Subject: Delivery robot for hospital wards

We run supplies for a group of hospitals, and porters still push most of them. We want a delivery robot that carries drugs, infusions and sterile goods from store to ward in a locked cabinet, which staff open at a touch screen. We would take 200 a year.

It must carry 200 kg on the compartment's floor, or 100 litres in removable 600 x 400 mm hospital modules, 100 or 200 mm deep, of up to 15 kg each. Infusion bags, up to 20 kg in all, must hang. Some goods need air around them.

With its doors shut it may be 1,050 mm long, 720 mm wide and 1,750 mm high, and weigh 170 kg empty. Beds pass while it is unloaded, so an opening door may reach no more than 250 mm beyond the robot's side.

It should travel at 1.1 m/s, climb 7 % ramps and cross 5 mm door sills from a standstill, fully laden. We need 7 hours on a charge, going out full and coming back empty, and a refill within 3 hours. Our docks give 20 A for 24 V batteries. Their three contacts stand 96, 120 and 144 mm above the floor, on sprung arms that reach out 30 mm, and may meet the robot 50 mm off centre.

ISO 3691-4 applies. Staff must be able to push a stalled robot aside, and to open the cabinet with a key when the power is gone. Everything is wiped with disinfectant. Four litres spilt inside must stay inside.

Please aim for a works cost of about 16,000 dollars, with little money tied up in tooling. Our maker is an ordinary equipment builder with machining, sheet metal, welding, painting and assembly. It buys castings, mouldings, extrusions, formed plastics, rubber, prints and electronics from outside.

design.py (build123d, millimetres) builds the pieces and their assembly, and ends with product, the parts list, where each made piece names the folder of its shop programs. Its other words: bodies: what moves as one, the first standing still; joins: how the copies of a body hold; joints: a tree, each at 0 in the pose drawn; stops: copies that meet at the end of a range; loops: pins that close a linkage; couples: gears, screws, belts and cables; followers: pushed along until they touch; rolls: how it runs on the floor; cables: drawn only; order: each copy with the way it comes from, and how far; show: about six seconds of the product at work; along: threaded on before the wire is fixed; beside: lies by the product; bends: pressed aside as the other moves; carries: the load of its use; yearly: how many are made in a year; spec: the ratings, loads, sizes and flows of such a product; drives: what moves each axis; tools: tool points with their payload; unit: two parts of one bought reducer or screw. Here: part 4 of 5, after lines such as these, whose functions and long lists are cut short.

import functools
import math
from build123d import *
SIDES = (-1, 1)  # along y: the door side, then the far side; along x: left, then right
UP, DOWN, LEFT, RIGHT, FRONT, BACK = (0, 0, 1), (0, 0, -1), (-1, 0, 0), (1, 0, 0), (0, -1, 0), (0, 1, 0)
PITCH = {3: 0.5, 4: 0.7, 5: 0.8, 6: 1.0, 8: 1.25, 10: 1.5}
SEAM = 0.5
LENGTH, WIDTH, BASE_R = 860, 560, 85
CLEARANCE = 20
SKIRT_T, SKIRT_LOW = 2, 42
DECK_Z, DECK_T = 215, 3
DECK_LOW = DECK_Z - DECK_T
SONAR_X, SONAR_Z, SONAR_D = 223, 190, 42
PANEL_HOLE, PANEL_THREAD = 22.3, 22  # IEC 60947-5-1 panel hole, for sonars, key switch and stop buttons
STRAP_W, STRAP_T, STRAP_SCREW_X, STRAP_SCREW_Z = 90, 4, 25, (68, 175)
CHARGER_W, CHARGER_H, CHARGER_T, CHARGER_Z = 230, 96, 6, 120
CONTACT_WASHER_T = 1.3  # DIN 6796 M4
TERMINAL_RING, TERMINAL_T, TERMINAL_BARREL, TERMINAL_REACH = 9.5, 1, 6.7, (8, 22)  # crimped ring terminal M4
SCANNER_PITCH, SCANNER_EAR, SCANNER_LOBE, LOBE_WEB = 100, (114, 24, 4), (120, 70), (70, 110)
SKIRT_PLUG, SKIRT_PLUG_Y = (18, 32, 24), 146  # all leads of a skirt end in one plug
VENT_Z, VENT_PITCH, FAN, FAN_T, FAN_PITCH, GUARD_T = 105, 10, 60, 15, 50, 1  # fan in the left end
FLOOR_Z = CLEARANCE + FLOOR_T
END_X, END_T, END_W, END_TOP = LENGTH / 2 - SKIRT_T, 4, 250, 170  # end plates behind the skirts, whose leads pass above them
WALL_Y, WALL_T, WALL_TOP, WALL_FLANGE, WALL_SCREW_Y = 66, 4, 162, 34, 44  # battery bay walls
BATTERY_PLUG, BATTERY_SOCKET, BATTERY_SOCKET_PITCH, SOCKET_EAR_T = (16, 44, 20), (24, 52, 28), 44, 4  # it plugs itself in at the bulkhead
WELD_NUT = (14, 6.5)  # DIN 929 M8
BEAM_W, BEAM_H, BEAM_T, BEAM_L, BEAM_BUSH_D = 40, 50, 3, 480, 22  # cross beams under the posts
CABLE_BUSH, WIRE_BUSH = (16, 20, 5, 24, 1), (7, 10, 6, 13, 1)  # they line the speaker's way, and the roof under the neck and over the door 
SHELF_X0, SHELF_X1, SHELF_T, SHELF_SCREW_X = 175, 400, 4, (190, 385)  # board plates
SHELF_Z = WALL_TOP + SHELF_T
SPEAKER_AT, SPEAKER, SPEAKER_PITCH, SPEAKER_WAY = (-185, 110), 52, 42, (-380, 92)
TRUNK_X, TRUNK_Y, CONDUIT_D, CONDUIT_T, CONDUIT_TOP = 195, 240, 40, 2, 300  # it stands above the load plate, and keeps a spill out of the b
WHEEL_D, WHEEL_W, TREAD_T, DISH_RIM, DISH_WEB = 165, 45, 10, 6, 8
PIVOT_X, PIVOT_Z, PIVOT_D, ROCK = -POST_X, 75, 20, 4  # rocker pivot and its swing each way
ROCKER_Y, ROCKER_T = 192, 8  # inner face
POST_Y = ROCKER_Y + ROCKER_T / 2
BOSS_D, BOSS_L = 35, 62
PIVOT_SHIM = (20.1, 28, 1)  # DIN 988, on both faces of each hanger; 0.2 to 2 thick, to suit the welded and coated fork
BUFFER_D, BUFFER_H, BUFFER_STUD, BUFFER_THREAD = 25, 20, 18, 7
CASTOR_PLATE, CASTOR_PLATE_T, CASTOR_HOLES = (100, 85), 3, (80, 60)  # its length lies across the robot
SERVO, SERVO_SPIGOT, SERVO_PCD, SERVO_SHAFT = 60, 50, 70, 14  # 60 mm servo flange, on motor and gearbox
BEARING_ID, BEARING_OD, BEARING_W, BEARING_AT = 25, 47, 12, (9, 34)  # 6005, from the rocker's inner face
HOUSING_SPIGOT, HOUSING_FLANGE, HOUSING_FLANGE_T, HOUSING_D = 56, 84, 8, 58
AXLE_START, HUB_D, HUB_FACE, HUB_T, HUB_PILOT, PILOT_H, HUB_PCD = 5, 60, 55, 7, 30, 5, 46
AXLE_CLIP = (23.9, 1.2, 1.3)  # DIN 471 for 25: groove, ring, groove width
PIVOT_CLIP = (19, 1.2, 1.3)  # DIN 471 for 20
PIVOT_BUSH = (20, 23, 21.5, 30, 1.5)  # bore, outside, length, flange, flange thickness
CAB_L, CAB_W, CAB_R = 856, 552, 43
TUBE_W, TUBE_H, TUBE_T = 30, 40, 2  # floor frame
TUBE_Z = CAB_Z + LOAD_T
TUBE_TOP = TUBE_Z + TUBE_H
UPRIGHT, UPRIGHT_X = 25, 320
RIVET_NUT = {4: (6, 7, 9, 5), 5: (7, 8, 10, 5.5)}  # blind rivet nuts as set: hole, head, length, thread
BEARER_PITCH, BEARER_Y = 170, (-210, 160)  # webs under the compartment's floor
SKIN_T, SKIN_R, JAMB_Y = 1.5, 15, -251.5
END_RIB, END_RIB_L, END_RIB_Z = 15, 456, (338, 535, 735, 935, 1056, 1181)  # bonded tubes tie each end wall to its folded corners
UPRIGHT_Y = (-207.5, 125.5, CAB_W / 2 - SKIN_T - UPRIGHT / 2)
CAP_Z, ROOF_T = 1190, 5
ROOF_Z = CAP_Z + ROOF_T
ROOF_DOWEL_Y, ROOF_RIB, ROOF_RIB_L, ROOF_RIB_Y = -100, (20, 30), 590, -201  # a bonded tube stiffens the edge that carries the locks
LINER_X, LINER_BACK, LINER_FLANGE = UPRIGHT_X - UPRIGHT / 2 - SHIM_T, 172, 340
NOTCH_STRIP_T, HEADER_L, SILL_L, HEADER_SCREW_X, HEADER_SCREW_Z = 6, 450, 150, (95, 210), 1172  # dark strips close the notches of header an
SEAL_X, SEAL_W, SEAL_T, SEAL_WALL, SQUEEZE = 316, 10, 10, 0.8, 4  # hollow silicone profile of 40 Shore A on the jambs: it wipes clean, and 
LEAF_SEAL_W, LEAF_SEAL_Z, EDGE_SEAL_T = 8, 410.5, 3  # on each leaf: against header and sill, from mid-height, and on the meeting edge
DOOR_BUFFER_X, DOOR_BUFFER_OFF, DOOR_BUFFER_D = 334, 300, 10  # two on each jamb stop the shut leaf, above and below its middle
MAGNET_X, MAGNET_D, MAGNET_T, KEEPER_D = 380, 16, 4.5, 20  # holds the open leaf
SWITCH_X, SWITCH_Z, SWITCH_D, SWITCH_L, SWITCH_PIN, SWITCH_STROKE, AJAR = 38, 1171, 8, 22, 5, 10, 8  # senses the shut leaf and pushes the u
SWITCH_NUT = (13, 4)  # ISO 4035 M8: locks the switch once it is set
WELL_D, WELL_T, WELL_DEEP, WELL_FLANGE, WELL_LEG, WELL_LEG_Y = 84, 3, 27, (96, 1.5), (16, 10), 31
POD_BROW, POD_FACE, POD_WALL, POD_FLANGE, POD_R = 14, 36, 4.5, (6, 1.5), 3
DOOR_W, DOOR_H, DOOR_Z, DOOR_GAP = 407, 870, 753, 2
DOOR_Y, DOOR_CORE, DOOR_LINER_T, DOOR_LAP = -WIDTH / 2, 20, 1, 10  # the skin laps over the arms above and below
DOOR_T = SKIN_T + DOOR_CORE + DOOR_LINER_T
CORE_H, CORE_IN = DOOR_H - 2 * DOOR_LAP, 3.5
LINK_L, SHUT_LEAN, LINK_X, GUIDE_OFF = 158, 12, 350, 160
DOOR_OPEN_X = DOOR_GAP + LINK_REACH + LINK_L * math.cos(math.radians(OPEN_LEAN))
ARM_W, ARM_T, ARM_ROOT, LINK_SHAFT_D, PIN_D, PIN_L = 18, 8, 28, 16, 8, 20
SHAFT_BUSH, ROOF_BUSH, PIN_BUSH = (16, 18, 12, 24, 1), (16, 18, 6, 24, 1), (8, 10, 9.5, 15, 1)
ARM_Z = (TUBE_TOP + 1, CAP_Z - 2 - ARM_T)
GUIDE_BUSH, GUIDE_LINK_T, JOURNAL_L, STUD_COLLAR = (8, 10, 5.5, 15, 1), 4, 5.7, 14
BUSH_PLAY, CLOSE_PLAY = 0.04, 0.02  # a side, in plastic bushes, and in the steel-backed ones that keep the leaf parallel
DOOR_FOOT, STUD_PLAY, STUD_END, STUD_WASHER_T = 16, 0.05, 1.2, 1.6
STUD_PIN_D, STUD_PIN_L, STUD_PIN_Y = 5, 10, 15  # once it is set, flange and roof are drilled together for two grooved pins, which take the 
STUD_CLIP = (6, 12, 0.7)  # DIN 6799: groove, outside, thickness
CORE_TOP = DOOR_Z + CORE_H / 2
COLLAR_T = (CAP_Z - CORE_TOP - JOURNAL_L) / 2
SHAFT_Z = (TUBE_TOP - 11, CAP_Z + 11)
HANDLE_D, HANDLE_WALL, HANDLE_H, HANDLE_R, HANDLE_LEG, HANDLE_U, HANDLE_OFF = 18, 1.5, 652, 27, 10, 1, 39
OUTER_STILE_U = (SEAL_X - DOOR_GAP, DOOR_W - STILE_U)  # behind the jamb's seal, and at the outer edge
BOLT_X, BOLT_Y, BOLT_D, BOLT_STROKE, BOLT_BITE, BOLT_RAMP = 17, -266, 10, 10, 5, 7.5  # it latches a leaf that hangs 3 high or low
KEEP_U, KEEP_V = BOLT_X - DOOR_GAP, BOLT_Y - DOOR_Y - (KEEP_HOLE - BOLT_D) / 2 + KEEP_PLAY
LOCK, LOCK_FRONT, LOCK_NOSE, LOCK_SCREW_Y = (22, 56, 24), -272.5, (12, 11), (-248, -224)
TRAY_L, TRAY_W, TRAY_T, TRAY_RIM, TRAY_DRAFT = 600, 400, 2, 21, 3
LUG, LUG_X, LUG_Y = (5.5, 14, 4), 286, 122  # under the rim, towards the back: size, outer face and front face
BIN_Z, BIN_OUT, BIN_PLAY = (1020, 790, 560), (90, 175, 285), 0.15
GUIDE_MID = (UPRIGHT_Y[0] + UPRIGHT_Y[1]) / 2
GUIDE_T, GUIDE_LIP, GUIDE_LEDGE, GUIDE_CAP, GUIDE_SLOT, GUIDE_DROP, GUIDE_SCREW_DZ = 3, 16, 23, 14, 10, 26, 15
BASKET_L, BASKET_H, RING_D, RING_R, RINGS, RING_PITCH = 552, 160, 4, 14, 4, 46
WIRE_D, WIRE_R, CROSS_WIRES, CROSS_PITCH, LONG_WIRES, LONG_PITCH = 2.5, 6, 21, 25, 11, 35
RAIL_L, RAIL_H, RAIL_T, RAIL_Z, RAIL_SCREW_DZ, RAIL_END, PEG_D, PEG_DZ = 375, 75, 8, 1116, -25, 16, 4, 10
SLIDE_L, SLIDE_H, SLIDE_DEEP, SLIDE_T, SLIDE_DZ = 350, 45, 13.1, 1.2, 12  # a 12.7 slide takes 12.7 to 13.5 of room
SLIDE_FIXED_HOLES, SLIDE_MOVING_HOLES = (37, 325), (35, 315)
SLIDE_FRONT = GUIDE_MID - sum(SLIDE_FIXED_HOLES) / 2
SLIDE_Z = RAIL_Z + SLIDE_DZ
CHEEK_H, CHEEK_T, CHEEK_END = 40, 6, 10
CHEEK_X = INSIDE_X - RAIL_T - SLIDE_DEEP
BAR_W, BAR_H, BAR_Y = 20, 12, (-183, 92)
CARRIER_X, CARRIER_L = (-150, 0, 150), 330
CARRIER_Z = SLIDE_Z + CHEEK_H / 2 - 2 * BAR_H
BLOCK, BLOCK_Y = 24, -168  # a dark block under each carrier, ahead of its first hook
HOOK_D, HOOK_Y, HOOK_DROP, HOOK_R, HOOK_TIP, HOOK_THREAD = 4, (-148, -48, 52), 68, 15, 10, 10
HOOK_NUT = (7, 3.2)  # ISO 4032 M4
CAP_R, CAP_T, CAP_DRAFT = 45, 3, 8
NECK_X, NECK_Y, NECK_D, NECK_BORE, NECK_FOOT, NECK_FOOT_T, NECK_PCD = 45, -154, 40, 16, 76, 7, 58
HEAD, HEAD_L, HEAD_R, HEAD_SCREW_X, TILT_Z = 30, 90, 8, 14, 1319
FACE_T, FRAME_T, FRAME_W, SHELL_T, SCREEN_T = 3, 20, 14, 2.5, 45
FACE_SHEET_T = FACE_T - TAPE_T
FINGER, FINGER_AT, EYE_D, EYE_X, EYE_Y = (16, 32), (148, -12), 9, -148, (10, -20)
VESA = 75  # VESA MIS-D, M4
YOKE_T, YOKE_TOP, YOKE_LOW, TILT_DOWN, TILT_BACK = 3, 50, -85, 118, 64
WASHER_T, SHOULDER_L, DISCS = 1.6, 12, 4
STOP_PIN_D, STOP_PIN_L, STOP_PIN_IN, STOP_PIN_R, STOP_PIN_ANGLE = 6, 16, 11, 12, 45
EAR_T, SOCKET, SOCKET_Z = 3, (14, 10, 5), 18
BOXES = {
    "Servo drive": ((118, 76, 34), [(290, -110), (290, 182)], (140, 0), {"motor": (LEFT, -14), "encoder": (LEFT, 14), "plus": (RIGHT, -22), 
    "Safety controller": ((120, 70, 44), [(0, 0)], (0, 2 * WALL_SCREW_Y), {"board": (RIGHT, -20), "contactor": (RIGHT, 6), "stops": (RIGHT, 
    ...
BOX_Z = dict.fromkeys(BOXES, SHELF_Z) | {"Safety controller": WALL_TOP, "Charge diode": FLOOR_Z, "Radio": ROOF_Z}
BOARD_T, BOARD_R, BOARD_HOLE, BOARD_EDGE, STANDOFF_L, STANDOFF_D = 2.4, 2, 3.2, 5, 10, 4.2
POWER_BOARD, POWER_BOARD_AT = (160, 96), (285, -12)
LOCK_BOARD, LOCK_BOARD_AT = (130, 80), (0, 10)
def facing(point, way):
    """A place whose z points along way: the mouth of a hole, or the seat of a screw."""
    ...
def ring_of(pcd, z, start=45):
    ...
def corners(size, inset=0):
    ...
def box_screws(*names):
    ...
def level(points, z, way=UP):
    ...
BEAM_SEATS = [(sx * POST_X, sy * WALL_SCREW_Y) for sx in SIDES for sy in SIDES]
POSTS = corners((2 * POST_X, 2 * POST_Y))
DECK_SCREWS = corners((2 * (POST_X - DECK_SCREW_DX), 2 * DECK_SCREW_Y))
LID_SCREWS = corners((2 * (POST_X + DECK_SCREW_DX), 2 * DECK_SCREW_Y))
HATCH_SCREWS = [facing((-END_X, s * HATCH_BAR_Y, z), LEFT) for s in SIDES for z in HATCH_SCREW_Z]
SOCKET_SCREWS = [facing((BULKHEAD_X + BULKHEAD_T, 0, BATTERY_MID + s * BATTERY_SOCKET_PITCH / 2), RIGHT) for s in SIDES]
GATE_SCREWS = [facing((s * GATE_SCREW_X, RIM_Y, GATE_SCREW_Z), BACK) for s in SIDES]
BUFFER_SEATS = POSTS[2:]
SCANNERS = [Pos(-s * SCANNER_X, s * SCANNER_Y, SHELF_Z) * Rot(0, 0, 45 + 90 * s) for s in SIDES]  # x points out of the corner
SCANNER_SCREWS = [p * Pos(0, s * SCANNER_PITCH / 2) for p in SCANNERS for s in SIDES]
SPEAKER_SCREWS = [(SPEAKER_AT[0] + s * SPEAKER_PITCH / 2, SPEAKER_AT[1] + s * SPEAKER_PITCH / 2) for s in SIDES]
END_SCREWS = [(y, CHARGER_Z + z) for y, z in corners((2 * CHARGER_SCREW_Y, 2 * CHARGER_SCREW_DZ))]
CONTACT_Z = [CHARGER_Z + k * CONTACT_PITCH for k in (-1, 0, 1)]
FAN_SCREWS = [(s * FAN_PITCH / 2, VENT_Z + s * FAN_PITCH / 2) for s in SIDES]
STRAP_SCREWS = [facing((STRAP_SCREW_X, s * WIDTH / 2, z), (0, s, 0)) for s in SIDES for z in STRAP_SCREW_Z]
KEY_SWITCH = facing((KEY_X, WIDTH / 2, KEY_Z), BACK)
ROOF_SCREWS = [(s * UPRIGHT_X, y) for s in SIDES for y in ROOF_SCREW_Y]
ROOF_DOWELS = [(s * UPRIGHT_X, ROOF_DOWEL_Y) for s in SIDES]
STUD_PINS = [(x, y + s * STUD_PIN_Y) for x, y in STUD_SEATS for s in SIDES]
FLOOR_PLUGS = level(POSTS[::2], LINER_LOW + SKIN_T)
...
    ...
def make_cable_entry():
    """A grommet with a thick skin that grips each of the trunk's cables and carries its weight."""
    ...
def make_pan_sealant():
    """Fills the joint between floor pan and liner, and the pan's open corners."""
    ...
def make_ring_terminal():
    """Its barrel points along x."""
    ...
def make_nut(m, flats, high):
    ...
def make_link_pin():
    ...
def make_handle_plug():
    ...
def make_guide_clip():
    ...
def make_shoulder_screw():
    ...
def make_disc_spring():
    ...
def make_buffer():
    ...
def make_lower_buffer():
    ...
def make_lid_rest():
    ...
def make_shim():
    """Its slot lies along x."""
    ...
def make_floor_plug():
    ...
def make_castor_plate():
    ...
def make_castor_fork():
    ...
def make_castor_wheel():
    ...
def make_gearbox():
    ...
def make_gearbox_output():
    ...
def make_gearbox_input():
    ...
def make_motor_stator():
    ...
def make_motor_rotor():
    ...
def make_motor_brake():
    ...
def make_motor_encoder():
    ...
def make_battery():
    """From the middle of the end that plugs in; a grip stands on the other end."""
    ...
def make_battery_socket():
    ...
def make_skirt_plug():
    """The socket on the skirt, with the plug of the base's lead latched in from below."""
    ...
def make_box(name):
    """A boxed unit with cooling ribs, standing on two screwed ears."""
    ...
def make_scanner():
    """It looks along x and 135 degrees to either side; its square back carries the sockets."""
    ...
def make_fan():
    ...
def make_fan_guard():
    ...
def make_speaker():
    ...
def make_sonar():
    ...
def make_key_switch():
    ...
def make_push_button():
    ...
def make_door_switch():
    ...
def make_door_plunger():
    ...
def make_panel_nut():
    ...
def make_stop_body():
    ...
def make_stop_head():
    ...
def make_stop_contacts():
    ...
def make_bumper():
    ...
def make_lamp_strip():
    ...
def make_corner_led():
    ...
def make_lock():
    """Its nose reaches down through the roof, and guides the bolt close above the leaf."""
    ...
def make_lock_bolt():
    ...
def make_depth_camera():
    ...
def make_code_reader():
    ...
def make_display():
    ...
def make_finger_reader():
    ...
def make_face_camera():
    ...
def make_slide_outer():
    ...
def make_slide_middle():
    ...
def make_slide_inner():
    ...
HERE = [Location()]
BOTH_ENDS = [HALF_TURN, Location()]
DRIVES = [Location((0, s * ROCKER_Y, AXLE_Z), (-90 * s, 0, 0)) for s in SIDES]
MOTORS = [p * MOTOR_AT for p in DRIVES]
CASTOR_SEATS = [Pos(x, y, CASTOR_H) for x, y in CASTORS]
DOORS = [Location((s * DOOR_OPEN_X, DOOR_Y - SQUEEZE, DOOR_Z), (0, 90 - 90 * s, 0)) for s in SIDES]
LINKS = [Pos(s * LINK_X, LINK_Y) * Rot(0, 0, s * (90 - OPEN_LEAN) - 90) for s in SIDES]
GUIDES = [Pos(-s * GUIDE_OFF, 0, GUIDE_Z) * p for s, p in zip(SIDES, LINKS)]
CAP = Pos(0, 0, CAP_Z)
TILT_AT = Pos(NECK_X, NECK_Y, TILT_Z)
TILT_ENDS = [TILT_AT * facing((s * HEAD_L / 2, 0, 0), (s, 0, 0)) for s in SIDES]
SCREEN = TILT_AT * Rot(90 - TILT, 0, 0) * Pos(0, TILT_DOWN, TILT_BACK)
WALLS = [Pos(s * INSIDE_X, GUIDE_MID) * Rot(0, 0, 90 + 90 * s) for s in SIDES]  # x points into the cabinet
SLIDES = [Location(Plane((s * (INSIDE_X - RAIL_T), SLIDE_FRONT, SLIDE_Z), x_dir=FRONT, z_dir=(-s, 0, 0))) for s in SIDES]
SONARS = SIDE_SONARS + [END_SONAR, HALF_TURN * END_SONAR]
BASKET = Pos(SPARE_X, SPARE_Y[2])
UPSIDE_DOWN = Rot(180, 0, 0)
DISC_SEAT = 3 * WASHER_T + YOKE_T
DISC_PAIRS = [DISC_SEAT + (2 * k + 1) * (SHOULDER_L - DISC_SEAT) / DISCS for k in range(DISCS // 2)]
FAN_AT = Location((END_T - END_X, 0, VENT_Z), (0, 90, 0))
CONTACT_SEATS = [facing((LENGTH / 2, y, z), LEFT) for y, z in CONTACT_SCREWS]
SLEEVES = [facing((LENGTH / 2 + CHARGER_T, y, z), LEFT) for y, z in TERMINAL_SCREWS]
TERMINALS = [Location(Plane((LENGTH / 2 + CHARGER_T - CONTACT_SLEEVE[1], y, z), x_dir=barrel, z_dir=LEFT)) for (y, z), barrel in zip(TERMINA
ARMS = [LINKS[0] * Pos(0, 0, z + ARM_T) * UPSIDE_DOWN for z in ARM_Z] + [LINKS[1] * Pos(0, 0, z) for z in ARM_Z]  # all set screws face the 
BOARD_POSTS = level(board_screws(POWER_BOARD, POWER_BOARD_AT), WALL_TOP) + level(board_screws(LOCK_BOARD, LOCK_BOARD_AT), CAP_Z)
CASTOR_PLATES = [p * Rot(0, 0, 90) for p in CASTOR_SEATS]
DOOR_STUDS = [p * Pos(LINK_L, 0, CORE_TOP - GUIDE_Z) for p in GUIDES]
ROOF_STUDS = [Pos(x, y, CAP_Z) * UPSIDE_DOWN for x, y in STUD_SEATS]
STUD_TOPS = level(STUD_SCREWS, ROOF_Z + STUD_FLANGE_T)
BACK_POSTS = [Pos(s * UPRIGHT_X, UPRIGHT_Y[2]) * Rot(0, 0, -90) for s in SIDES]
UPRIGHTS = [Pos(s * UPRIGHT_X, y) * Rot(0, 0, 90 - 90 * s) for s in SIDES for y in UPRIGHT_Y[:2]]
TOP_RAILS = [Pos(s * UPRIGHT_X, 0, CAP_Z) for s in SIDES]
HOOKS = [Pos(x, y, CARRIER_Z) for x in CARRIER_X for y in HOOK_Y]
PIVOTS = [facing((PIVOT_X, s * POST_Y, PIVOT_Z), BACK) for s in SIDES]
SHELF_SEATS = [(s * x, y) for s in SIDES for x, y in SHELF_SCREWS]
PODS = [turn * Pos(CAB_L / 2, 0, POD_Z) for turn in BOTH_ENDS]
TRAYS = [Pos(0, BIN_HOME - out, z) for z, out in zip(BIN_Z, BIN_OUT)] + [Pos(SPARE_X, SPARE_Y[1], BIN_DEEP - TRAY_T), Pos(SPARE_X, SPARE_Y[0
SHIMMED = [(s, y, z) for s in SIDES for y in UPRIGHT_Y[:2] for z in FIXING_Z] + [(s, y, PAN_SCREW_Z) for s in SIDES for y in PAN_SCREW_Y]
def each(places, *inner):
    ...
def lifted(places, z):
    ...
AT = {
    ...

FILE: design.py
    "Power board": [Pos(*POWER_BOARD_AT, WALL_TOP + STANDOFF_L)],
    "Lock board": [Pos(*LOCK_BOARD_AT, CAP_Z + STANDOFF_L)],
    "Standoff": BOARD_POSTS,
    "Fan": [FAN_AT],
    "Fan guard": lifted([FAN_AT], FAN_T),
    "Speaker": [Pos(*SPEAKER_AT, FLOOR_Z)],
    "Deck": HERE,
    "Power lid": HERE,
    "Computer lid": HERE,
    "Scanner": SCANNERS,
    "Post": [Pos(x, y, DECK_LOW) for x, y in POSTS],
    "Rocker plate": [Location((0, s * POST_Y + ROCKER_T / 2, 0), (90, 0, 0)) for s in SIDES],
    "Rocker boss": PIVOTS,
    "Pivot bush": [facing((PIVOT_X, s * POST_Y + k * BOSS_L / 2, PIVOT_Z), (0, k, 0)) for s in SIDES for k in SIDES],
    "Castor pad": CASTOR_SEATS[:2],
    "Castor plate": CASTOR_PLATES,
    "Castor fork": CASTOR_SEATS,
    "Castor wheel": CASTOR_SEATS,
    **dict.fromkeys(["Bearing housing", "Wheel axle", "Wheel dish", "Tread", "Gearbox", "Gearbox output"], DRIVES),
    **dict.fromkeys(["Bearing outer ring", "Bearing inner ring"], each(DRIVES, *[Pos(0, 0, z) for z in BEARING_AT])),
    "Axle circlip": lifted(DRIVES, BEARING_AT[0] - AXLE_CLIP[1]),
    "Bearing spacer": lifted(DRIVES, BEARING_AT[0] + BEARING_W),
    **dict.fromkeys(["Gearbox input", "Motor stator", "Motor rotor", "Motor brake", "Motor encoder"], MOTORS),
    "Charger skirt": HERE,
    "Vent skirt": [HALF_TURN],
    "Skirt strap": [Location((0, s * (WIDTH / 2 - SKIRT_T), sum(STRAP_SCREW_Z) / 2), (90 * s, 0, 0)) for s in SIDES],
    "Diffuser": BASE_CORNERS,
    "Lamp strip": BASE_CORNERS,
    "Bumper": BOTH_ENDS,
    "Skirt plug": each(BOTH_ENDS, Pos(END_X, SKIRT_PLUG_Y, SONAR_Z)),
    "Sonar": SONARS,
    "Key switch": [KEY_SWITCH],
    "Panel nut": SONARS + [KEY_SWITCH] + lifted(BUTTONS, SKIRT_T - SKIN_T),
    "Charger panel": HERE,
    "Contact strip": [Pos(LENGTH / 2 + CHARGER_T, 0, z) for z in CONTACT_Z],
    "Contact sleeve": SLEEVES,
    "Ring terminal": TERMINALS,
    "Contact washer": CONTACT_SEATS + lifted(TERMINALS, TERMINAL_T),
    "Load plate": HERE,
    "Trim": BOTH_ENDS,
    "Sill cover": HERE,
    "Conduit": [Pos(TRUNK_X, TRUNK_Y, DECK_LOW)],
    "Long tube": [Pos(0, s * POST_Y, TUBE_Z) for s in SIDES],
    "Cross tube": [Pos(s * UPRIGHT_X, 0, TUBE_Z) for s in SIDES],
    "Floor bearer": [Pos(k * BEARER_PITCH, 0) for k in (-1, 0, 1)],
    "Upright": UPRIGHTS,
    "Back post": BACK_POSTS,
    "Back nut": each(BACK_POSTS, *POST_NUTS),
    "Top rail": TOP_RAILS,
    "Upright nut": each(UPRIGHTS, *UPRIGHT_NUTS),
    "Rail nut": each(TOP_RAILS, *RAIL_NUTS),
    "Pan nut": each(TOP_RAILS[:1], *PAN_NUTS[2:]) + each(TOP_RAILS[1:], *PAN_NUTS[:2]),
    "Pivot sleeve": lifted(LINKS, TUBE_Z),
    "Liner": HERE,
    "Clinch nut": each(JAMB_SCREWS + LINER_BACKS, Pos(0, 0, -2 * SKIN_T) * UPSIDE_DOWN),
    **dict.fromkeys(["Floor pan", "Pan sealant"], [FLOOR_PAN]),
    "Ceiling pan": [CEILING_PAN],
    "Sill strip": [FLOOR_PAN],
    "Header strip": [CEILING_PAN],
    "Floor plug": FLOOR_PLUGS,
    **dict.fromkeys(["Door switch", "Door plunger"], DOOR_SWITCHES),
    "Switch nut": lifted(DOOR_SWITCHES, -NOTCH_STRIP_T - SWITCH_NUT[1]),
    "Liner shim": [Location(Plane((s * LINER_X, y, z), x_dir=DOWN, z_dir=(s, 0, 0))) for s, y, z in SHIMMED],
    "Tray guide": [Pos(0, 0, z) * p for z in BIN_Z for p in WALLS],
    "Left skin": HERE,
    "Right skin": HERE,
    "End rib": [Pos(s * (CAB_L / 2 - SKIN_T - END_RIB / 2), 0, z) for s in SIDES for z in END_RIB_Z],
    "Back skin": HERE,
    "Door seal": [Pos(s * SEAL_X, JAMB_Y, DOOR_Z) for s in SIDES],
    "Door buffer": [facing((s * DOOR_BUFFER_X, JAMB_Y, DOOR_Z + k * DOOR_BUFFER_OFF), FRONT) for s in SIDES for k in SIDES],
    "Door magnet": [facing((s * MAGNET_X, JAMB_Y, DOOR_Z), FRONT) for s in SIDES],
    "Release button": BUTTONS[:1],
    "Reset button": BUTTONS[1:2],
    "Release lock": BUTTONS[2:],
    "Camera pod": PODS,
    "Cap well": WELLS[:1],
    "End well": WELLS[1:],
    "Stop label": STOPS,
    "Stop nut": lifted(STOPS, SKIRT_T - WELL_T),
    **dict.fromkeys(["Stop body", "Stop head", "Stop contacts"], lifted(STOPS, SEAM)),
    "Roof": HERE,
    "Roof rib": [Pos(0, ROOF_RIB_Y, CAP_Z - ROOF_RIB[1] / 2)],
    "Roof dowel": level(ROOF_DOWELS, ROOF_Z, DOWN),
    "Cable entry": [Pos(TRUNK_X, TRUNK_Y, ROOF_Z)],
    "Cable bush": [Pos(*SPEAKER_WAY, SHELF_Z), facing((NECK_X, NECK_Y, CAP_Z), DOWN)],
    "Wire bush": SWITCH_WAYS,
    "Shaft bush": lifted(LINKS, TUBE_TOP),
    "Roof bush": lifted(LINKS, ROOF_Z),
    "Pin bush": each(LINKS, facing((LINK_L, 0, CORE_TOP - CORE_H), DOWN), Pos(LINK_L, 0, CORE_TOP)),
    "Lock": [Pos(s * BOLT_X, 0, ROOF_Z) for s in SIDES],
    "Lock bolt": [Pos(s * BOLT_X, 0, ROOF_Z) for s in SIDES],
    "Link shaft": lifted(LINKS, SHAFT_Z[0]),
    "Link arm": ARMS,
    "Link pin": each(LINKS, Pos(LINK_L, 0, ARM_Z[0]), facing((LINK_L, 0, ARM_Z[1] + ARM_T), DOWN)),
    "Guide link": GUIDES,
    "Guide bush": each(GUIDES, *level([(LINK_L, 0), (0, 0)], 0, DOWN)),
    "Door stud": DOOR_STUDS,
    "Roof stud": ROOF_STUDS,
    "Stud washer": STUD_TOPS,
    "Stud pin": level(STUD_PINS, CAP_Z),
    "Guide clip": each(DOOR_STUDS + ROOF_STUDS, Pos(0, 0, COLLAR_T + JOURNAL_L + 0.02)),
    **dict.fromkeys(["Door skin", "Door liner", "Door stile"], DOORS),
    "Outer stile": each(DOORS, *[Pos(u, SKIN_T + DOOR_CORE / 2) for u in OUTER_STILE_U]),
    "Strike plate": [Pos(s * (DOOR_OPEN_X + KEEP_U), DOOR_Y - SQUEEZE, CORE_TOP) for s in SIDES],
    "Door rail": [Pos(0, 0, k * (CORE_H - DOOR_CORE) / 2) * p for p in DOORS for k in SIDES],
    "Leaf seal": each(DOORS, *[Pos(-DOOR_GAP - SEAM, DOOR_T, s * LEAF_SEAL_Z) for s in SIDES]),  # those of the shut leaves press together in the middle
    "Edge seal": each(DOORS, Pos(0, DOOR_T - SEAM, 0)),
    "Door keeper": each(DOORS, facing((MAGNET_X - DOOR_OPEN_X, DOOR_T, 0), BACK)),
    "Handle": each(DOORS, Pos(HANDLE_U, -HANDLE_OFF, 0)),
    "Handle plug": each(DOORS, *[facing((HANDLE_U, -HANDLE_OFF, s * HANDLE_H / 2), LEFT) for s in SIDES]),
    "Handle post": each(DOORS, *HANDLE_SEATS),
    "Bin": each(TRAYS[:3], Pos(0, 0, TRAY_T) * UPSIDE_DOWN),
    "Deep tray": each(TRAYS[3:4], Pos(0, 0, TRAY_T) * UPSIDE_DOWN),
    "Shallow tray": each(TRAYS[4:], Pos(0, 0, TRAY_T) * UPSIDE_DOWN),
    "Bin rim": lifted(TRAYS[:4], TRAY_T),
    "Tray rim": lifted(TRAYS[4:], TRAY_T),
    "Bin lug": each(TRAYS, *[Pos(s * (LUG_X - LUG[0] / 2), LUG_Y) for s in SIDES]),
    "Basket ring": [BASKET * Pos(0, 0, BASKET_H - RING_D / 2 - k * RING_PITCH) for k in range(RINGS)],
    "Basket cross wire": each([BASKET], *GridLocations(CROSS_PITCH, 0, CROSS_WIRES, 1)),
    "Basket long wire": each([BASKET], *GridLocations(0, LONG_PITCH, 1, LONG_WIRES)),
    "Basket bail": each([BASKET * Pos(0, 0, BASKET_H)], *BOTH_ENDS),
    "Basket tie": each([BASKET * Pos(0, 0, BASKET_H)], *BOTH_ENDS),
    "Basket lug": [BASKET * Pos(s * (LUG_X + BASKET_L / 2) / 2, LUG_Y, BASKET_H) for s in SIDES],
    "Rack rail": lifted(WALLS, RAIL_Z),
    "Rail end": each(WALLS, *[Location((RAIL_T / 2, k * RAIL_L / 2, RAIL_Z), (-90 * k, 0, 0)) for k in SIDES]),
    **dict.fromkeys(["Slide outer rail", "Slide middle rail", "Slide inner rail"], SLIDES),
    "Rack cheek": [Pos(s * (CHEEK_X - CHEEK_T / 2), SLIDE_FRONT + SLIDE_L / 2, SLIDE_Z) for s in SIDES],
    "Cheek end": [Pos(s * (CHEEK_X - CHEEK_T / 2), SLIDE_FRONT, SLIDE_Z) for s in SIDES],
    "Rack bar": [Pos(0, y, CARRIER_Z + BAR_H) for y in BAR_Y],
    "Hook carrier": [Pos(x, SLIDE_FRONT, CARRIER_Z) for x in CARRIER_X],
    "Carrier tab": [Pos(x, SLIDE_FRONT, CARRIER_Z + 2 * BAR_H) for x in CARRIER_X],
    "Carrier block": [Pos(x, BLOCK_Y, CARRIER_Z) for x in CARRIER_X],
    "Hook": HOOKS,
    "Hook nut": lifted(HOOKS, -HOOK_NUT[1]),
    **dict.fromkeys(["Cap", "Visor tape", "Visor", "Reader bezel"], [CAP]),
    "Dome post": [Pos(x, y, ROOF_Z) for x, y in CAP_POSTS[:2]],
    "Table post": [Pos(x, y, ROOF_Z) for x, y in CAP_POSTS[2:]],
    "Code reader": [CAP * READER_AT],
    "Depth camera": [CAP * SLOPE_AT * Pos(0, 0, SKIN_T)] + each(PODS, POD_SEAT),
    **dict.fromkeys(["Corner frame", "Corner lens"], each([CAP], *CAP_CORNERS)),
    "Corner lamp": [CAP * p * CORNER_LED for p in CAP_CORNERS],
    "Neck": [Pos(NECK_X, NECK_Y, ROOF_Z)],
    "Tilt head": [TILT_AT],
    "Stop pin": lifted(each([TILT_AT], *STOP_PINS), -STOP_PIN_IN),
    "Tilt screw": TILT_ENDS,
    "Friction washer": each(TILT_ENDS, Location(), Pos(0, 0, WASHER_T + YOKE_T)),
    "Thrust washer": lifted(TILT_ENDS, DISC_SEAT - WASHER_T),
    "Disc spring": each(TILT_ENDS, *[Pos(0, 0, z) * side for z in DISC_PAIRS for side in (UPSIDE_DOWN, Location())]),
    **dict.fromkeys(["Screen yoke", "Screen face", "Screen frame", "Display"], [SCREEN]),
    "Face tape": [SCREEN * Pos(0, 0, -FACE_SHEET_T)],
    "Screen back": [SCREEN * Location((0, 0, -FACE_T - FRAME_T), (0, 180, 0))],
    "Finger reader": [SCREEN * Pos(*FINGER_AT)],
    "Face camera": [SCREEN * Pos(EYE_X, 0)],
}

SCREWS = {  # standard, thread, length, seats; every screw that goes into metal, but for the terminals', gets medium-strength thread locker
    "Hatch screw": ("ISO10642", 5, 12, HATCH_SCREWS),
    "Buffer screw": ("ISO7380", 6, 10, level(BUFFER_SEATS, CLEARANCE, DOWN)),
    "Gate screw": ("ISO7380", 4, 8, each(BOTH_ENDS, *GATE_SCREWS)),
    "Beam screw": ("ISO4762", 8, 16, level(BEAM_SEATS, WALL_TOP + BEAM_T)),
    "Socket screw": ("ISO7380", 4, 8, lifted(SOCKET_SCREWS, SOCKET_EAR_T)),
    "Shelf screw": ("ISO7380", 4, 8, level([p for p in SHELF_SEATS if abs(p[0]) == SHELF_SCREW_X[0]], SHELF_Z)),
    "Unit screw": ("ISO7380", 4, 8, [seat for name in BOXES for seat in level(box_screws(name), BOX_Z[name] + EAR_T)]),
    "Board screw": ("ISO4762", 3, 8, lifted(BOARD_POSTS, STANDOFF_L + BOARD_T)),
    "Fan screw": ("ISO4762", 4, 20, [facing((END_T + FAN_T + GUARD_T - END_X, y, z), RIGHT) for y, z in FAN_SCREWS]),
    "Speaker screw": ("ISO7380", 4, 6, level(SPEAKER_SCREWS, FLOOR_Z + 2)),
    "Deck screw": ("ISO7380", 5, 16, level(DECK_SCREWS + LID_SCREWS, DECK_Z)),
    "Scanner screw": ("ISO7380", 4, 8, lifted(SCANNER_SCREWS, SCANNER_EAR[2])),
    "Castor screw": ("ISO4762", 8, 12, each(CASTOR_PLATES, *level(corners(CASTOR_HOLES), -CASTOR_PLATE_T, DOWN))),
    "Housing screw": ("ISO4762", 5, 25, each(DRIVES, *ring_of(SERVO_PCD, ROCKER_T + HOUSING_FLANGE_T))),
    "Motor screw": ("ISO4762", 5, 16, each(MOTORS, *ring_of(SERVO_PCD, 7))),
    "Wheel screw": ("ISO7380", 6, 16, each(DRIVES, *ring_of(HUB_PCD, HUB_FACE + DISH_WEB))),
    "Skirt screw": ("ISO7380", 4, 6, each([HALF_TURN], *end_face(LENGTH / 2, END_SCREWS)) + STRAP_SCREWS),
    "Charger screw": ("ISO7380", 4, 12, end_face(LENGTH / 2 + CHARGER_T, END_SCREWS)),
    "Contact screw": ("ISO4762", 4, 12, lifted(CONTACT_SEATS, CONTACT_WASHER_T)),  # these carry no current, and hold the strips to the panel with 0.4 N m
    "Terminal screw": ("ISO4762", 4, 16, lifted(TERMINALS, TERMINAL_T + CONTACT_WASHER_T)),
    "Post bolt": ("ISO4762", 10, 80, level(POSTS, TUBE_Z + TUBE_T)),
    "Liner screw": ("ISO7380", 4, 8, LINER_BACKS),
    "Pan screw": ("ISO7380", 4, 16, PAN_SCREWS),
    "Header screw": ("ISO7380", 4, 8, HEADER_SCREWS),
    "Guide screw": ("ISO7380", 5, 20, [p * facing((GUIDE_T, y - GUIDE_MID, z), RIGHT) for z in FIXING_Z[:3] for p in WALLS for y in UPRIGHT_Y[:2]]),
    "Rail screw": ("ISO7380", 5, 25, each(WALLS, *[facing((RAIL_T, y - GUIDE_MID, FIXING_Z[3]), RIGHT) for y in UPRIGHT_Y[:2]])),
    "Slide screw": ("ISO7380", 4, 8, each(SLIDES, *[Pos(-x, 0, SLIDE_T) for x in SLIDE_FIXED_HOLES])),
    "Cheek screw": ("ISO7380", 4, 6, each(SLIDES, *level([(-x, 0) for x in SLIDE_MOVING_HOLES], SLIDE_DEEP - SLIDE_T, DOWN))),
    "Jamb screw": ("ISO7380", 4, 8, JAMB_SCREWS),
    "Back screw": ("ISO7380", 4, 12, BACK_SCREWS),

    "Pin screw": ("ISO4026", 4, 5, each(ARMS, PIN_SET_AT)),
    "Stud screw": ("ISO7380", 4, 10, lifted(STUD_TOPS, STUD_WASHER_T)),
    "Handle screw": ("ISO7380", 5, 10, each(DOORS, *[p * Pos(0, 0, -SKIN_T - TUBE_T) * UPSIDE_DOWN for p in HANDLE_SEATS])),
    "Roof screw": ("ISO7380", 5, 16, level(ROOF_SCREWS, ROOF_Z)),
    "Lock screw": ("ISO4762", 4, 30, level(LOCK_SCREWS, ROOF_Z + LOCK[2])),
    "Neck screw": ("ISO4762", 5, 12, level(NECK_SCREWS, ROOF_Z + NECK_FOOT_T)),
    "Cap screw": ("ISO4762", 5, 16, level(CAP_POSTS, CAP_Z, DOWN)),
    "Camera screw": ("ISO7380", 3, 10, [CAP * p * Pos(0, 0, -CAP_T) * UPSIDE_DOWN for p in CAMERA_SCREWS] + each(each(each(PODS, POD_SEAT), *CAMERA_HOLES), Pos(0, 0, -POD_WALL) * UPSIDE_DOWN)),
    "Head screw": ("ISO7380", 5, 40, level([(NECK_X + s * HEAD_SCREW_X, NECK_Y) for s in SIDES], TILT_Z + HEAD / 2)),
    "Shell screw": ("ISO7380", 4, 10, each([SCREEN], *level(SHELL_SCREWS, -FACE_T - FRAME_T - SHELL_T, DOWN))),
    "Yoke screw": ("ISO7380", 4, 12, each([SCREEN], *level(corners((VESA, VESA)), -SCREEN_T - YOKE_T, DOWN))),
}
AT |= {name: seats for name, (*_, seats) in SCREWS.items()}


def placed(name, shape):
    return [place * shape for place in AT[name]]


def screws(name):
    return placed(name, make_screw(*SCREWS[name][:3]))


if __name__ == "__main__":
    assembly = Compound(children=[
        *placed("Floor plate", make_floor_plate()),  # Floor plate
        *placed("Rim", make_rim()),  # Rim
        *placed("Wheel gate", make_wheel_gate()),  # Wheel gate
        *placed("Floor rib", make_floor_rib()),  # Floor rib
        *placed("Side wall", make_side_wall()),  # Side wall
        *placed("Weld nut", make_nut(8, *WELD_NUT)),  # Weld nut
        *placed("Hatch bar", make_hatch_bar()),  # Hatch bar
        *placed("Battery hatch", make_battery_hatch()),  # Battery hatch
        *placed("Battery runner", make_battery_runner()),  # Battery runner
        *placed("Bay tie", make_bay_tie()),  # Bay tie
        *placed("Bulkhead", make_bulkhead()),  # Bulkhead
        *placed("Charger plate", make_charger_plate()),  # Charger plate
        *placed("Fan plate", make_fan_plate()),  # Fan plate
        *placed("Castor bridge", make_castor_bridge()),  # Castor bridge
        *placed("Bridge rib", make_bridge_rib()),  # Bridge rib
        *placed("Cross beam", make_cross_beam()),  # Cross beam
        *placed("Beam grommet", make_grommet(BEAM_T)),  # Beam grommet
        *placed("Deck nut", make_rivet_nut(5)),  # Deck nut
        *placed("Beam bush", make_beam_bush()),  # Beam bush
        *placed("Hanger", make_hanger()),  # Hanger
        *placed("Pivot pin", make_pivot_pin()),  # Pivot pin
        *placed("Pivot circlip", make_circlip(*PIVOT_CLIP)),  # Pivot circlip
        *placed("Pivot shim", make_ring(*PIVOT_SHIM)),  # Pivot shim
        *placed("Lower buffer", make_lower_buffer()),  # Lower buffer
        *placed("Upper buffer", make_buffer()),  # Upper buffer
        *placed("Battery", make_battery()),  # Battery
        *placed("Battery socket", make_battery_socket()),  # Battery socket
        *placed("Battery strap", make_battery_strap()),  # Battery strap
        *placed("Battery pad", make_battery_pad()),  # Battery pad
        *placed("Power shelf", make_power_shelf()),  # Power shelf
        *placed("Computer shelf", make_computer_shelf()),  # Computer shelf
        *placed("Lid rest", make_lid_rest()),  # Lid rest
        *placed("Servo drive", make_box("Servo drive")),  # Servo drive
        *placed("Safety controller", make_box("Safety controller")),  # Safety controller
        *placed("Charge diode", make_box("Charge diode")),  # Charge diode
        *placed("Converter", make_box("Converter")),  # Converter
        *placed("Contactor", make_box("Contactor")),  # Contactor
        *placed("Main fuse", make_box("Main fuse")),  # Main fuse
        *placed("Computer", make_box("Computer")),  # Computer
        *placed("Network switch", make_box("Network switch")),  # Network switch
        *placed("Inertial unit", make_box("Inertial unit")),  # Inertial unit
        *placed("Radio", make_box("Radio")),  # Radio
        *placed("Power board", make_power_board()),  # Power board
        *placed("Lock board", make_lock_board()),  # Lock board
        *placed("Standoff", make_ring(3, STANDOFF_D, STANDOFF_L)),  # Standoff
        *placed("Fan", make_fan()),  # Fan
        *placed("Fan guard", make_fan_guard()),  # Fan guard
        *placed("Speaker", make_speaker()),  # Speaker
        *placed("Deck", make_deck()),  # Deck
        *placed("Power lid", make_power_lid()),  # Power lid
        *placed("Computer lid", make_computer_lid()),  # Computer lid
        *placed("Scanner", make_scanner()),  # Scanner
        *placed("Post", make_post()),  # Post
        *placed("Rocker plate", make_rocker_plate()),  # Rocker plate
        *placed("Rocker boss", make_rocker_boss()),  # Rocker boss
        *placed("Pivot bush", make_bush(*PIVOT_BUSH)),  # Pivot bush
        *placed("Castor pad", make_castor_pad()),  # Castor pad
        *placed("Castor plate", make_castor_plate()),  # Castor plate
        *placed("Castor fork", make_castor_fork()),  # Castor fork
        *placed("Castor wheel", make_castor_wheel()),  # Castor wheel
        *placed("Bearing housing", make_bearing_housing()),  # Bearing housing
        *placed("Wheel axle", make_wheel_axle()),  # Wheel axle
        *placed("Wheel dish", make_wheel_dish()),  # Wheel dish
        *placed("Tread", make_tread()),  # Tread
        *placed("Gearbox", make_gearbox()),  # Gearbox
        *placed("Gearbox output", make_gearbox_output()),  # Gearbox output
        *placed("Bearing outer ring", make_ring(33, BEARING_OD, BEARING_W)),  # Bearing outer ring
        *placed("Bearing inner ring", make_ring(BEARING_ID, 32.6, BEARING_W)),  # Bearing inner ring
        *placed("Axle circlip", make_circlip(*AXLE_CLIP)),  # Axle circlip
        *placed("Bearing spacer", make_bearing_spacer()),  # Bearing spacer
        *placed("Gearbox input", make_gearbox_input()),  # Gearbox input
        *placed("Motor stator", make_motor_stator()),  # Motor stator
        *placed("Motor rotor", make_motor_rotor()),  # Motor rotor
        *placed("Motor brake", make_motor_brake()),  # Motor brake
        *placed("Motor encoder", make_motor_encoder()),  # Motor encoder
        *placed("Charger skirt", make_charger_skirt()),  # Charger skirt
        *placed("Vent skirt", make_vent_skirt()),  # Vent skirt
        *placed("Skirt strap", make_skirt_strap()),  # Skirt strap
        *placed("Diffuser", make_diffuser()),  # Diffuser
        *placed("Lamp strip", make_lamp_strip()),  # Lamp strip
        *placed("Bumper", make_bumper()),  # Bumper
        *placed("Skirt plug", make_skirt_plug()),  # Skirt plug
        *placed("Sonar", make_sonar()),  # Sonar
        *placed("Key switch", make_key_switch()),  # Key switch
        *placed("Panel nut", make_panel_nut()),  # Panel nut
        *placed("Charger panel", make_charger_panel()),  # Charger panel
        *placed("Contact strip", make_contact_strip()),  # Contact strip
        *placed("Contact sleeve", make_contact_sleeve()),  # Contact sleeve
        *placed("Ring terminal", make_ring_terminal()),  # Ring terminal
        *placed("Contact washer", make_ring(4.3, 9, CONTACT_WASHER_T)),  # Contact washer
        *placed("Load plate", make_load_plate()),  # Load plate
        *placed("Trim", make_trim()),  # Trim
        *placed("Sill cover", make_sill_cover()),  # Sill cover
        *placed("Conduit", make_conduit()),  # Conduit
        *placed("Long tube", make_long_tube()),  # Long tube
        *placed("Cross tube", make_cross_tube()),  # Cross tube
        *placed("Floor bearer", make_floor_bearer()),  # Floor bearer
        *placed("Upright", make_upright()),  # Upright
        *placed("Back post", make_back_post()),  # Back post
        *placed("Back nut", make_rivet_nut(4)),  # Back nut
        *placed("Top rail", make_top_rail()),  # Top rail
        *placed("Upright nut", make_rivet_nut(5)),  # Upright nut
        *placed("Rail nut", make_rivet_nut(5)),  # Rail nut
        *placed("Pan nut", make_rivet_nut(4)),  # Pan nut
        *placed("Pivot sleeve", make_pivot_sleeve()),  # Pivot sleeve
        *placed("Liner", make_liner()),  # Liner
        *placed("Clinch nut", make_clinch_nut()),  # Clinch nut
        *placed("Floor pan", make_floor_pan()),  # Floor pan
        *placed("Pan sealant", make_pan_sealant()),  # Pan sealant
        *placed("Ceiling pan", make_ceiling_pan()),  # Ceiling pan
        *placed("Sill strip", make_sill_strip()),  # Sill strip
        *placed("Header strip", make_header_strip()),  # Header strip
        *placed("Floor plug", make_floor_plug()),  # Floor plug
        *placed("Door switch", make_door_switch()),  # Door switch
        *placed("Switch nut", make_nut(SWITCH_D, *SWITCH_NUT)),  # Switch nut
        *placed("Door plunger", make_door_plunger()),  # Door plunger
        *placed("Liner shim", make_shim()),  # Liner shim
        *placed("Tray guide", make_tray_guide()),  # Tray guide
        *placed("Left skin", make_left_skin()),  # Left skin
        *placed("Right skin", make_right_skin()),  # Right skin
        *placed("End rib", make_end_rib()),  # End rib
        *placed("Back skin", make_back_skin()),  # Back skin
        *placed("Door seal", make_door_seal()),  # Door seal
        *placed("Door buffer", make_ring(0, DOOR_BUFFER_D, SEAL_T - SQUEEZE)),  # Door buffer
        *placed("Door magnet", make_ring(0, MAGNET_D, MAGNET_T)),  # Door magnet
        *placed("Release button", make_push_button()),  # Release button
        *placed("Reset button", make_push_button()),  # Reset button
        *placed("Release lock", make_key_switch()),  # Release lock
        *placed("Camera pod", make_camera_pod()),  # Camera pod
        *placed("Cap well", make_cap_well()),  # Cap well
        *placed("End well", make_end_well()),  # End well
        *placed("Stop label", make_ring(PANEL_HOLE, 60, SEAM)),  # Stop label
        *placed("Stop body", make_stop_body()),  # Stop body
        *placed("Stop head", make_stop_head()),  # Stop head
        *placed("Stop nut", make_panel_nut()),  # Stop nut
        *placed("Stop contacts", make_stop_contacts()),  # Stop contacts
        *placed("Roof", make_roof()),  # Roof
        *placed("Roof rib", make_roof_rib()),  # Roof rib
        *placed("Roof dowel", make_ring(0, STOP_PIN_D, STOP_PIN_L)),  # Roof dowel
        *placed("Cable entry", make_cable_entry()),  # Cable entry
        *placed("Cable bush", make_bush(*CABLE_BUSH)),  # Cable bush
        *placed("Wire bush", make_bush(*WIRE_BUSH)),  # Wire bush
        *placed("Shaft bush", make_bush(*SHAFT_BUSH)),  # Shaft bush
        *placed("Roof bush", make_bush(*ROOF_BUSH)),  # Roof bush
        *placed("Pin bush", make_bush(*PIN_BUSH, CLOSE_PLAY)),  # Pin bush
        *placed("Lock", make_lock()),  # Lock
        *placed("Lock bolt", make_lock_bolt()),  # Lock bolt
        *placed("Link shaft", make_link_shaft()),  # Link shaft
        *placed("Link arm", make_link_arm()),  # Link arm
        *placed("Link pin", make_link_pin()),  # Link pin
        *placed("Guide link", make_guide_link()),  # Guide link
        *placed("Guide bush", make_bush(*GUIDE_BUSH, CLOSE_PLAY)),  # Guide bush
        *placed("Door stud", make_door_stud()),  # Door stud
        *placed("Roof stud", make_roof_stud()),  # Roof stud
        *placed("Stud washer", make_ring(4.3, 12, STUD_WASHER_T)),  # Stud washer
        *placed("Stud pin", make_ring(0, STUD_PIN_D, STUD_PIN_L)),  # Stud pin
        *placed("Guide clip", make_guide_clip()),  # Guide clip
        *placed("Door skin", make_door_skin()),  # Door skin
        *placed("Door liner", make_door_liner()),  # Door liner
        *placed("Door stile", make_door_stile()),  # Door stile
        *placed("Outer stile", make_outer_stile()),  # Outer stile
        *placed("Strike plate", make_strike_plate()),  # Strike plate
        *placed("Door rail", make_door_rail()),  # Door rail
        *placed("Leaf seal", make_leaf_seal()),  # Leaf seal
        *placed("Edge seal", make_edge_seal()),  # Edge seal
        *placed("Door keeper", make_door_keeper()),  # Door keeper
        *placed("Handle", make_handle()),  # Handle
        *placed("Handle plug", make_handle_plug()),  # Handle plug
        *placed("Handle post", make_handle_post()),  # Handle post
        *placed("Bin", make_bin()),  # Bin
        *placed("Deep tray", make_bin()),  # Deep tray
        *placed("Shallow tray", make_shallow_tray()),  # Shallow tray
        *placed("Bin rim", make_rim_frame()),  # Bin rim
        *placed("Tray rim", make_rim_frame()),  # Tray rim
        *placed("Bin lug", make_bin_lug()),  # Bin lug
        *placed("Basket ring", make_basket_ring()),  # Basket ring
        *placed("Basket cross wire", make_basket_cross_wire()),  # Basket cross wire
        *placed("Basket long wire", make_basket_long_wire()),  # Basket long wire
        *placed("Basket bail", make_basket_bail()),  # Basket bail
        *placed("Basket tie", make_basket_tie()),  # Basket tie
        *placed("Basket lug", make_basket_lug()),  # Basket lug
        *placed("Rack rail", make_rack_rail()),  # Rack rail
        *placed("Rail end", make_rail_end()),  # Rail end
        *placed("Slide outer rail", make_slide_outer()),  # Slide outer rail
        *placed("Slide middle rail", make_slide_middle()),  # Slide middle rail
        *placed("Slide inner rail", make_slide_inner()),  # Slide inner rail
        *placed("Rack cheek", make_rack_cheek()),  # Rack cheek
        *placed("Cheek end", make_cheek_end()),  # Cheek end
        *placed("Rack bar", make_rack_bar()),  # Rack bar
        *placed("Hook carrier", make_hook_carrier()),  # Hook carrier
        *placed("Carrier tab", make_carrier_tab()),  # Carrier tab
        *placed("Carrier block", make_carrier_block()),  # Carrier block
        *placed("Hook", make_hook()),  # Hook
        *placed("Hook nut", make_nut(HOOK_D, *HOOK_NUT)),  # Hook nut
        *placed("Cap", make_cap()),  # Cap
        *placed("Visor tape", make_visor_tape()),  # Visor tape
        *placed("Visor", make_visor()),  # Visor
        *placed("Reader bezel", make_reader_bezel()),  # Reader bezel
        *placed("Dome post", make_dome_post()),  # Dome post
        *placed("Table post", make_table_post()),  # Table post
        *placed("Code reader", make_code_reader()),  # Code reader
        *placed("Depth camera", make_depth_camera()),  # Depth camera
        *placed("Corner frame", make_corner_frame()),  # Corner frame
        *placed("Corner lens", make_corner_lens()),  # Corner lens
        *placed("Corner lamp", make_corner_led()),  # Corner lamp
        *placed("Neck", make_neck()),  # Neck
        *placed("Tilt head", make_tilt_head()),  # Tilt head
        *placed("Stop pin", make_ring(0, STOP_PIN_D, STOP_PIN_L)),  # Stop pin
        *placed("Tilt screw", make_shoulder_screw()),  # Tilt screw
        *placed("Friction washer", make_ring(8.4, 16, WASHER_T)),  # Friction washer
        *placed("Thrust washer", make_ring(8.4, 16, WASHER_T)),  # Thrust washer
        *placed("Disc spring", make_disc_spring()),  # Disc spring
        *placed("Screen yoke", make_screen_yoke()),  # Screen yoke
        *placed("Screen face", make_screen_face()),  # Screen face
        *placed("Face tape", make_face_tape()),  # Face tape
        *placed("Screen frame", make_screen_frame()),  # Screen frame
        *placed("Display", make_display()),  # Display
        *placed("Screen back", make_screen_back()),  # Screen back
        *placed("Finger reader", make_finger_reader()),  # Finger reader
        *placed("Face camera", make_face_camera()),  # Face camera
        *screws("Hatch screw"),  # Hatch screw
        *screws("Buffer screw"),  # Buffer screw
        *screws("Gate screw"),  # Gate screw
        *screws("Beam screw"),  # Beam screw
        *screws("Socket screw"),  # Socket screw
        *screws("Shelf screw"),  # Shelf screw
        *screws("Unit screw"),  # Unit screw
        *screws("Board screw"),  # Board screw
        *screws("Fan screw"),  # Fan screw
        *screws("Speaker screw"),  # Speaker screw
        *screws("Deck screw"),  # Deck screw
        *screws("Scanner screw"),  # Scanner screw
        *screws("Castor screw"),  # Castor screw
        *screws("Housing screw"),  # Housing screw
        *screws("Motor screw"),  # Motor screw
        *screws("Wheel screw"),  # Wheel screw
        *screws("Skirt screw"),  # Skirt screw
        *screws("Charger screw"),  # Charger screw
        *screws("Contact screw"),  # Contact screw
        *screws("Terminal screw"),  # Terminal screw
        *screws("Post bolt"),  # Post bolt
        *screws("Liner screw"),  # Liner screw
        *screws("Pan screw"),  # Pan screw
        *screws("Header screw"),  # Header screw
        *screws("Guide screw"),  # Guide screw
        *screws("Rail screw"),  # Rail screw
        *screws("Slide screw"),  # Slide screw
        *screws("Cheek screw"),  # Cheek screw
        *screws("Jamb screw"),  # Jamb screw
        *screws("Back screw"),  # Back screw
        *screws("Pin screw"),  # Pin screw
        *screws("Stud screw"),  # Stud screw
        *screws("Handle screw"),  # Handle screw
        *screws("Roof screw"),  # Roof screw
        *screws("Lock screw"),  # Lock screw
        *screws("Neck screw"),  # Neck screw
        *screws("Cap screw"),  # Cap screw
        *screws("Camera screw"),  # Camera screw
        *screws("Head screw"),  # Head screw
        *screws("Shell screw"),  # Shell screw
        *screws("Yoke screw"),  # Yoke screw
    ])


# ---------------------------------------------------------------- the product

def every(*names):
    return [f"{name}-{k + 1}" for name in names for k in range(len(AT[name]))]


def share(k, *names, of=2):
    """The copies of these pieces that belong to the k-th of several like units."""
    return [copy for name in names for copy in every(name)[k * len(AT[name]) // of:(k + 1) * len(AT[name]) // of]]


def xyz(v):
    return [round(c, 4) + 0.0 for c in tuple(v)]


def point(place, *local):
    return xyz((place * Pos(*local or (0, 0, 0))).position)


def way(place, local=UP):
    return xyz((place * Pos(*local)).position - place.position)


def place_of(copy):
    name, k = copy.rsplit("-", 1)
    return AT[name][int(k) - 1]


WHITE, DARK, TEAL = "#f4f4f4 paint", "#26282b paint", "#24403f paint"
S235, SHEET_AL, BAR_AL, STAINLESS = "mild steel S235", "aluminium 5052-H32", "aluminium 6061-T6", "stainless steel 304"
MADE = [  # material, finish, pieces
    (S235, DARK, ["Floor plate", "Rim", "Wheel gate", "Floor rib", "Hatch bar", "Battery hatch", "Battery strap", "Battery runner", "Bay tie", "Side wall", "Bulkhead", "Charger plate", "Fan plate"]),
    (S235, DARK, ["Castor bridge", "Bridge rib", "Cross beam", "Beam bush", "Hanger", "Rocker plate", "Rocker boss", "Castor pad"]),
    (S235, DARK, ["Load plate", "Trim", "Sill cover", "Conduit", "Long tube", "Cross tube", "Floor bearer", "Upright", "Back post", "Top rail", "Pivot sleeve", "Screen yoke"]),
    (S235, "zinc steel", ["Link shaft", "Link arm", "Guide link", "Door keeper"]),
    ("steel C45", "blackened steel", ["Pivot pin", "Wheel axle", "Bearing spacer", "Door stud", "Roof stud"]),
    (SHEET_AL, WHITE, ["Charger skirt", "Vent skirt", "Left skin", "Right skin", "Back skin", "Door skin", "Door liner", "Floor pan", "Ceiling pan"]),
    (SHEET_AL, DARK, ["Deck", "Power lid", "Computer lid", "Visor", "Header strip", "Sill strip"]),
    (SHEET_AL, TEAL, ["Liner"]),
    (SHEET_AL, "aluminium", ["Power shelf", "Computer shelf", "Skirt strap", "Roof", "Carrier tab"]),
    (BAR_AL, "aluminium", ["Bearing housing", "Wheel dish", "Door rail", "Door stile", "Outer stile", "End rib", "Roof rib", "Rack rail", "Rack cheek", "Rack bar", "Hook carrier", "Screen frame"]),
    (BAR_AL, "#26282b aluminium", ["Neck", "Tilt head"]),
    (STAINLESS, "stainless steel", ["Handle", "Handle post", "Basket ring", "Basket cross wire", "Basket long wire", "Basket bail", "Basket tie", "Basket lug", "Hook"]),
    ("brass C360", "brass", ["Post"]),
    ("brass C360", "nickel", ["Contact sleeve"]),
    ("brass C260", "brass", ["Strike plate"]),
    ("copper", "nickel", ["Contact strip"]),
    ("rubber NR", "grey rubber", ["Tread"]),
    ("foam", "dark grey foam", ["Battery pad", "Visor tape", "Face tape"]),
    ("silicone", "dark grey rubber", ["Door seal", "Leaf seal"]),
    ("silicone", "light grey rubber", ["Edge seal"]),
    ("ABS", "#f4f4f4 plastic", ["Cap", "Dome post", "Table post"]),
    ("acetal (POM)", "light grey plastic", ["Tray guide"]),
    ("ABS", "#26282b plastic", ["Screen back"]),
    ("ABS V0", "#26282b plastic", ["Charger panel"]),
    ("acrylic", "#dfe6ea plastic", ["Diffuser"]),
    ("acrylic", "#101113 plastic", ["Screen face"]),
    ("copolyester", "clear", ["Bin", "Bin rim", "Bin lug"]),  # bears washing and disinfectants
    ("copolyester", "clear #5ec4e6", ["Shallow tray"]),
    ("PA12", "#26282b plastic", ["Rail end", "Cheek end", "Carrier block", "Camera pod"]),
    ("PA12", "#f4f4f4 plastic", ["Cap well", "End well"]),
    ("resin", "#26282b plastic", ["Reader bezel", "Corner frame"]),
    ("resin", "#dfe6ea plastic", ["Corner lens"]),
    ("FR4", "green", ["Power board", "Lock board"]),
]
PIECES = {name: {"folder": name.lower().replace(" ", "_"), "material": material, "finish": finish} for material, finish, names in MADE for name in names}
PIECES["Deep tray"] = PIECES["Bin"]
PIECES["Tray rim"] = PIECES["Bin rim"] | {"finish": PIECES["Shallow tray"]["finish"]}


def threads(places, m, depth, male=False, pitch=None):
    return [{"male": male, "d": m, "pitch": pitch or PITCH[m], "from": point(p), "to": point(p, 0, 0, -depth)} for p in places]


def bought(name, finish, material, grams, tapped=()):
    return {"bought": name, "finish": finish, "material": material, "grams": grams, **({"threads": tapped} if tapped else {})}


def rivet_nut(m, grams):
    length, thread = RIVET_NUT[m][2:]
    return bought(f"blind rivet nut M{m}, countersunk head, sheet 0.5-3, steel", "zinc steel", "steel", grams, threads([Pos(0, 0, thread - length)], m, thread))


CASTOR = "swivel castor, top plate 100 x 85, 100 x 32 polyurethane, 150 kg"
GEARBOX = "right-angle planetary gearbox 60 mm, 20:1, 40 N m rated, 64 N m peak, keyed shaft 14"
MOTOR = "brushless servo motor 60 mm, 24 V 400 W, 1.27 N m, 3000 rpm, with two-track safety encoder and 1 N m brake"
STOP = "emergency stop button 22 mm, 40 mm head, twist release, 2 NC"
SLIDE = "ball-bearing drawer slide 45 x 350, full extension, hold-in detent, 45 kg"
BOLT = "motor-driven spring bolt lock 24 V 8 W, greased 10 mm bolt, 10 mm stroke, 30 N pull, opens under 100 N side load, with Bowden release"
DOOR_SWITCH = "screw-in plunger switch M8, 10 mm stroke, 15 N, 1 NO, 24 V 100 mA"
PANEL_STUD = functools.partial(threads, HERE, PANEL_THREAD, male=True, pitch=1.5)
PANEL_NUT = threads([Pos(0, 0, -SKIRT_T)], PANEL_THREAD, 6, pitch=1.5)
BLACK, STEEL = "black plastic", "zinc steel"
PIECES["Hook"]["threads"] = threads([Pos(0, 0, HOOK_THREAD)], HOOK_D, 2 * HOOK_THREAD, True)
PIECES["Hook carrier"]["threads"] = threads(level([(0, y - SLIDE_FRONT) for y in HOOK_Y], BAR_H), HOOK_D, BAR_H)
PIECES |= {name: {"bought": f"{standard} M{m}x{length}"} for name, (standard, m, length, _) in SCREWS.items()}
PIECES |= {
    "Bearing outer ring": {"bought": "BEARING 6005"},
    "Bearing inner ring": {"bought": "BEARING 6005"},
    "Clinch nut": {"bought": "CLINCH M4"},
    "Link pin": bought("hardened pull-out dowel pin ISO 8735, 8 m6 x 20, tapped M5", "steel", "steel", 7),
    "Guide clip": {"bought": f"DIN6799 {STUD_CLIP[0]}"},
    "Hook nut": {"bought": f"ISO4032 M{HOOK_D}"},
    "Switch nut": {"bought": f"ISO4035 M{SWITCH_D}"},
    "Standoff": {"bought": f"STANDOFF M3x{STANDOFF_L}"},
    **dict.fromkeys(["Stop pin", "Roof dowel"], bought("half-length grooved pin ISO 8745, 6 x 16, steel", STEEL, "steel", 3.5)),
    "Thrust washer": {"bought": "ISO7089 M8"},
    "Stud pin": bought("full-length grooved pin ISO 8740, 5 x 10, steel", STEEL, "steel", 1.5),
    "Pivot shim": bought("shim ring 20 x 28 x 1, steel, DIN 988 (0.2 to 2, to suit the gap)", "steel", "steel", 2.4),
    "Ring terminal": bought("crimp ring terminal M4, tinned copper, barrel to suit the wire", "nickel", "copper", 2),
    "Pan sealant": bought("hygienic MS-polymer adhesive sealant, 32 ml from the cartridge", "white rubber", "rubber", 45),
    "Stud washer": bought("thick washer DIN 7349 M4, 12 x 4.3 x 1.6, zinc steel", STEEL, "steel", 1.2),
    "Liner shim": bought("slotted shim 24 x 24, slot 6, 2 thick (1 to 3, to suit the gap)", "aluminium", "aluminium", 2.6),
    "Lid rest": bought("hexagon spacer M4 with stud, 46 long, nylon", BLACK, "pa6", 2.5, threads(HERE, 4, 8, True)),
    "Floor plug": bought("blind rubber grommet for a 20 mm hole, 1.5 mm panel", "white rubber", "rubber", 1),
    "Door buffer": bought("self-adhesive rubber buffer 10 x 6", "light grey rubber", "rubber", 0.6),
    "Door magnet": bought("ferrite pot magnet 16 x 4.5, 18 N", STEEL, "steel", 5),
    "Contact washer": bought("conical washer DIN 6796 M4, 9 x 4.3 x 1.3", STEEL, "steel", 0.4),
    "Weld nut": bought("weld nut DIN 929 M8", DARK, "mild steel", 6, threads([Pos(0, 0, WELD_NUT[1])], 8, WELD_NUT[1])),
    "Handle plug": bought("ribbed end plug for tube dia. 18 x 1.5", "light grey plastic", "LDPE", 1.5),
    "Fan guard": bought("wire finger guard for a 60 mm frame", "chrome", "steel", 7),
    "Friction washer": {"bought": "NYLON M8"},
    **dict.fromkeys(["Upright nut", "Rail nut", "Deck nut"], rivet_nut(5, 1.6)),
    **dict.fromkeys(["Pan nut", "Back nut"], rivet_nut(4, 1.1)),
    "Beam grommet": bought("rubber grommet for a 30 mm hole, 30 x 26, 3 mm panel", "black rubber", "rubber", 2),
    "Cable entry": bought("split rubber grommet with strain relief for a 30 mm hole, 5 mm panel, four cables of 4 to 6 mm", "black rubber", "rubber", 5),
    "Cable bush": bought("push-in cable bush for a 20 mm hole, bore 16, nylon", BLACK, "pa6", 0.6),
    "Wire bush": bought("push-in cable bush for a 10 mm hole, bore 7, nylon", BLACK, "pa6", 0.3),
    "Pivot circlip": bought("shaft circlip DIN 471 20 x 1.2, groove 19 x 1.3", "blackened steel", "spring steel", 1.3) | {"flexible": True},
    "Axle circlip": bought("shaft circlip DIN 471 25 x 1.2, groove 23.9 x 1.3", "blackened steel", "spring steel", 1.9) | {"flexible": True},
    "Disc spring": bought("disc spring DIN 2093 A, 16 x 8.2 x 0.9, 1010 N", "blackened steel", "spring steel", 1) | {"flexible": True},
    "Tilt screw": bought("shoulder screw 8 x 12, M6, ISO 7379, 12.9", "blackened steel", "steel", 12, threads(HERE, 6, 11, True)),
    "Pivot bush": bought("flanged plain bush 20 x 23 x 21.5, flange 30, plastic", "dark grey plastic", "acetal (POM)", 4),
    "Shaft bush": bought("flanged plain bush 16 x 18 x 12, flange 24, plastic", "dark grey plastic", "acetal (POM)", 1.2),
    "Roof bush": bought("flanged plain bush 16 x 18 x 6, flange 24, plastic", "dark grey plastic", "acetal (POM)", 0.8),
    "Pin bush": bought("flanged composite bush 8 x 10 x 9.5, flange 15, steel-backed PTFE", "steel", "steel", 2.8),
    "Guide bush": bought("flanged composite bush 8 x 10 x 5.5, flange 15, steel-backed PTFE", "steel", "steel", 1.9),
    "Upper buffer": bought("rubber buffer 25 x 20 M6, stud 18 mm, plain face", "black rubber", "rubber", 20, threads(HERE, 6, BUFFER_STUD, True)),
    "Lower buffer": bought("rubber buffer 25 x 30 M6, tapped hole, plain face", "black rubber", "rubber", 26, threads([Rot(180, 0, 0)], 6, BUFFER_THREAD)),
    "Castor plate": bought(CASTOR, STEEL, "steel", 260),
    "Castor fork": bought(CASTOR, STEEL, "steel", 330),
    "Castor wheel": bought(CASTOR, "grey plastic", "polyurethane", 210),
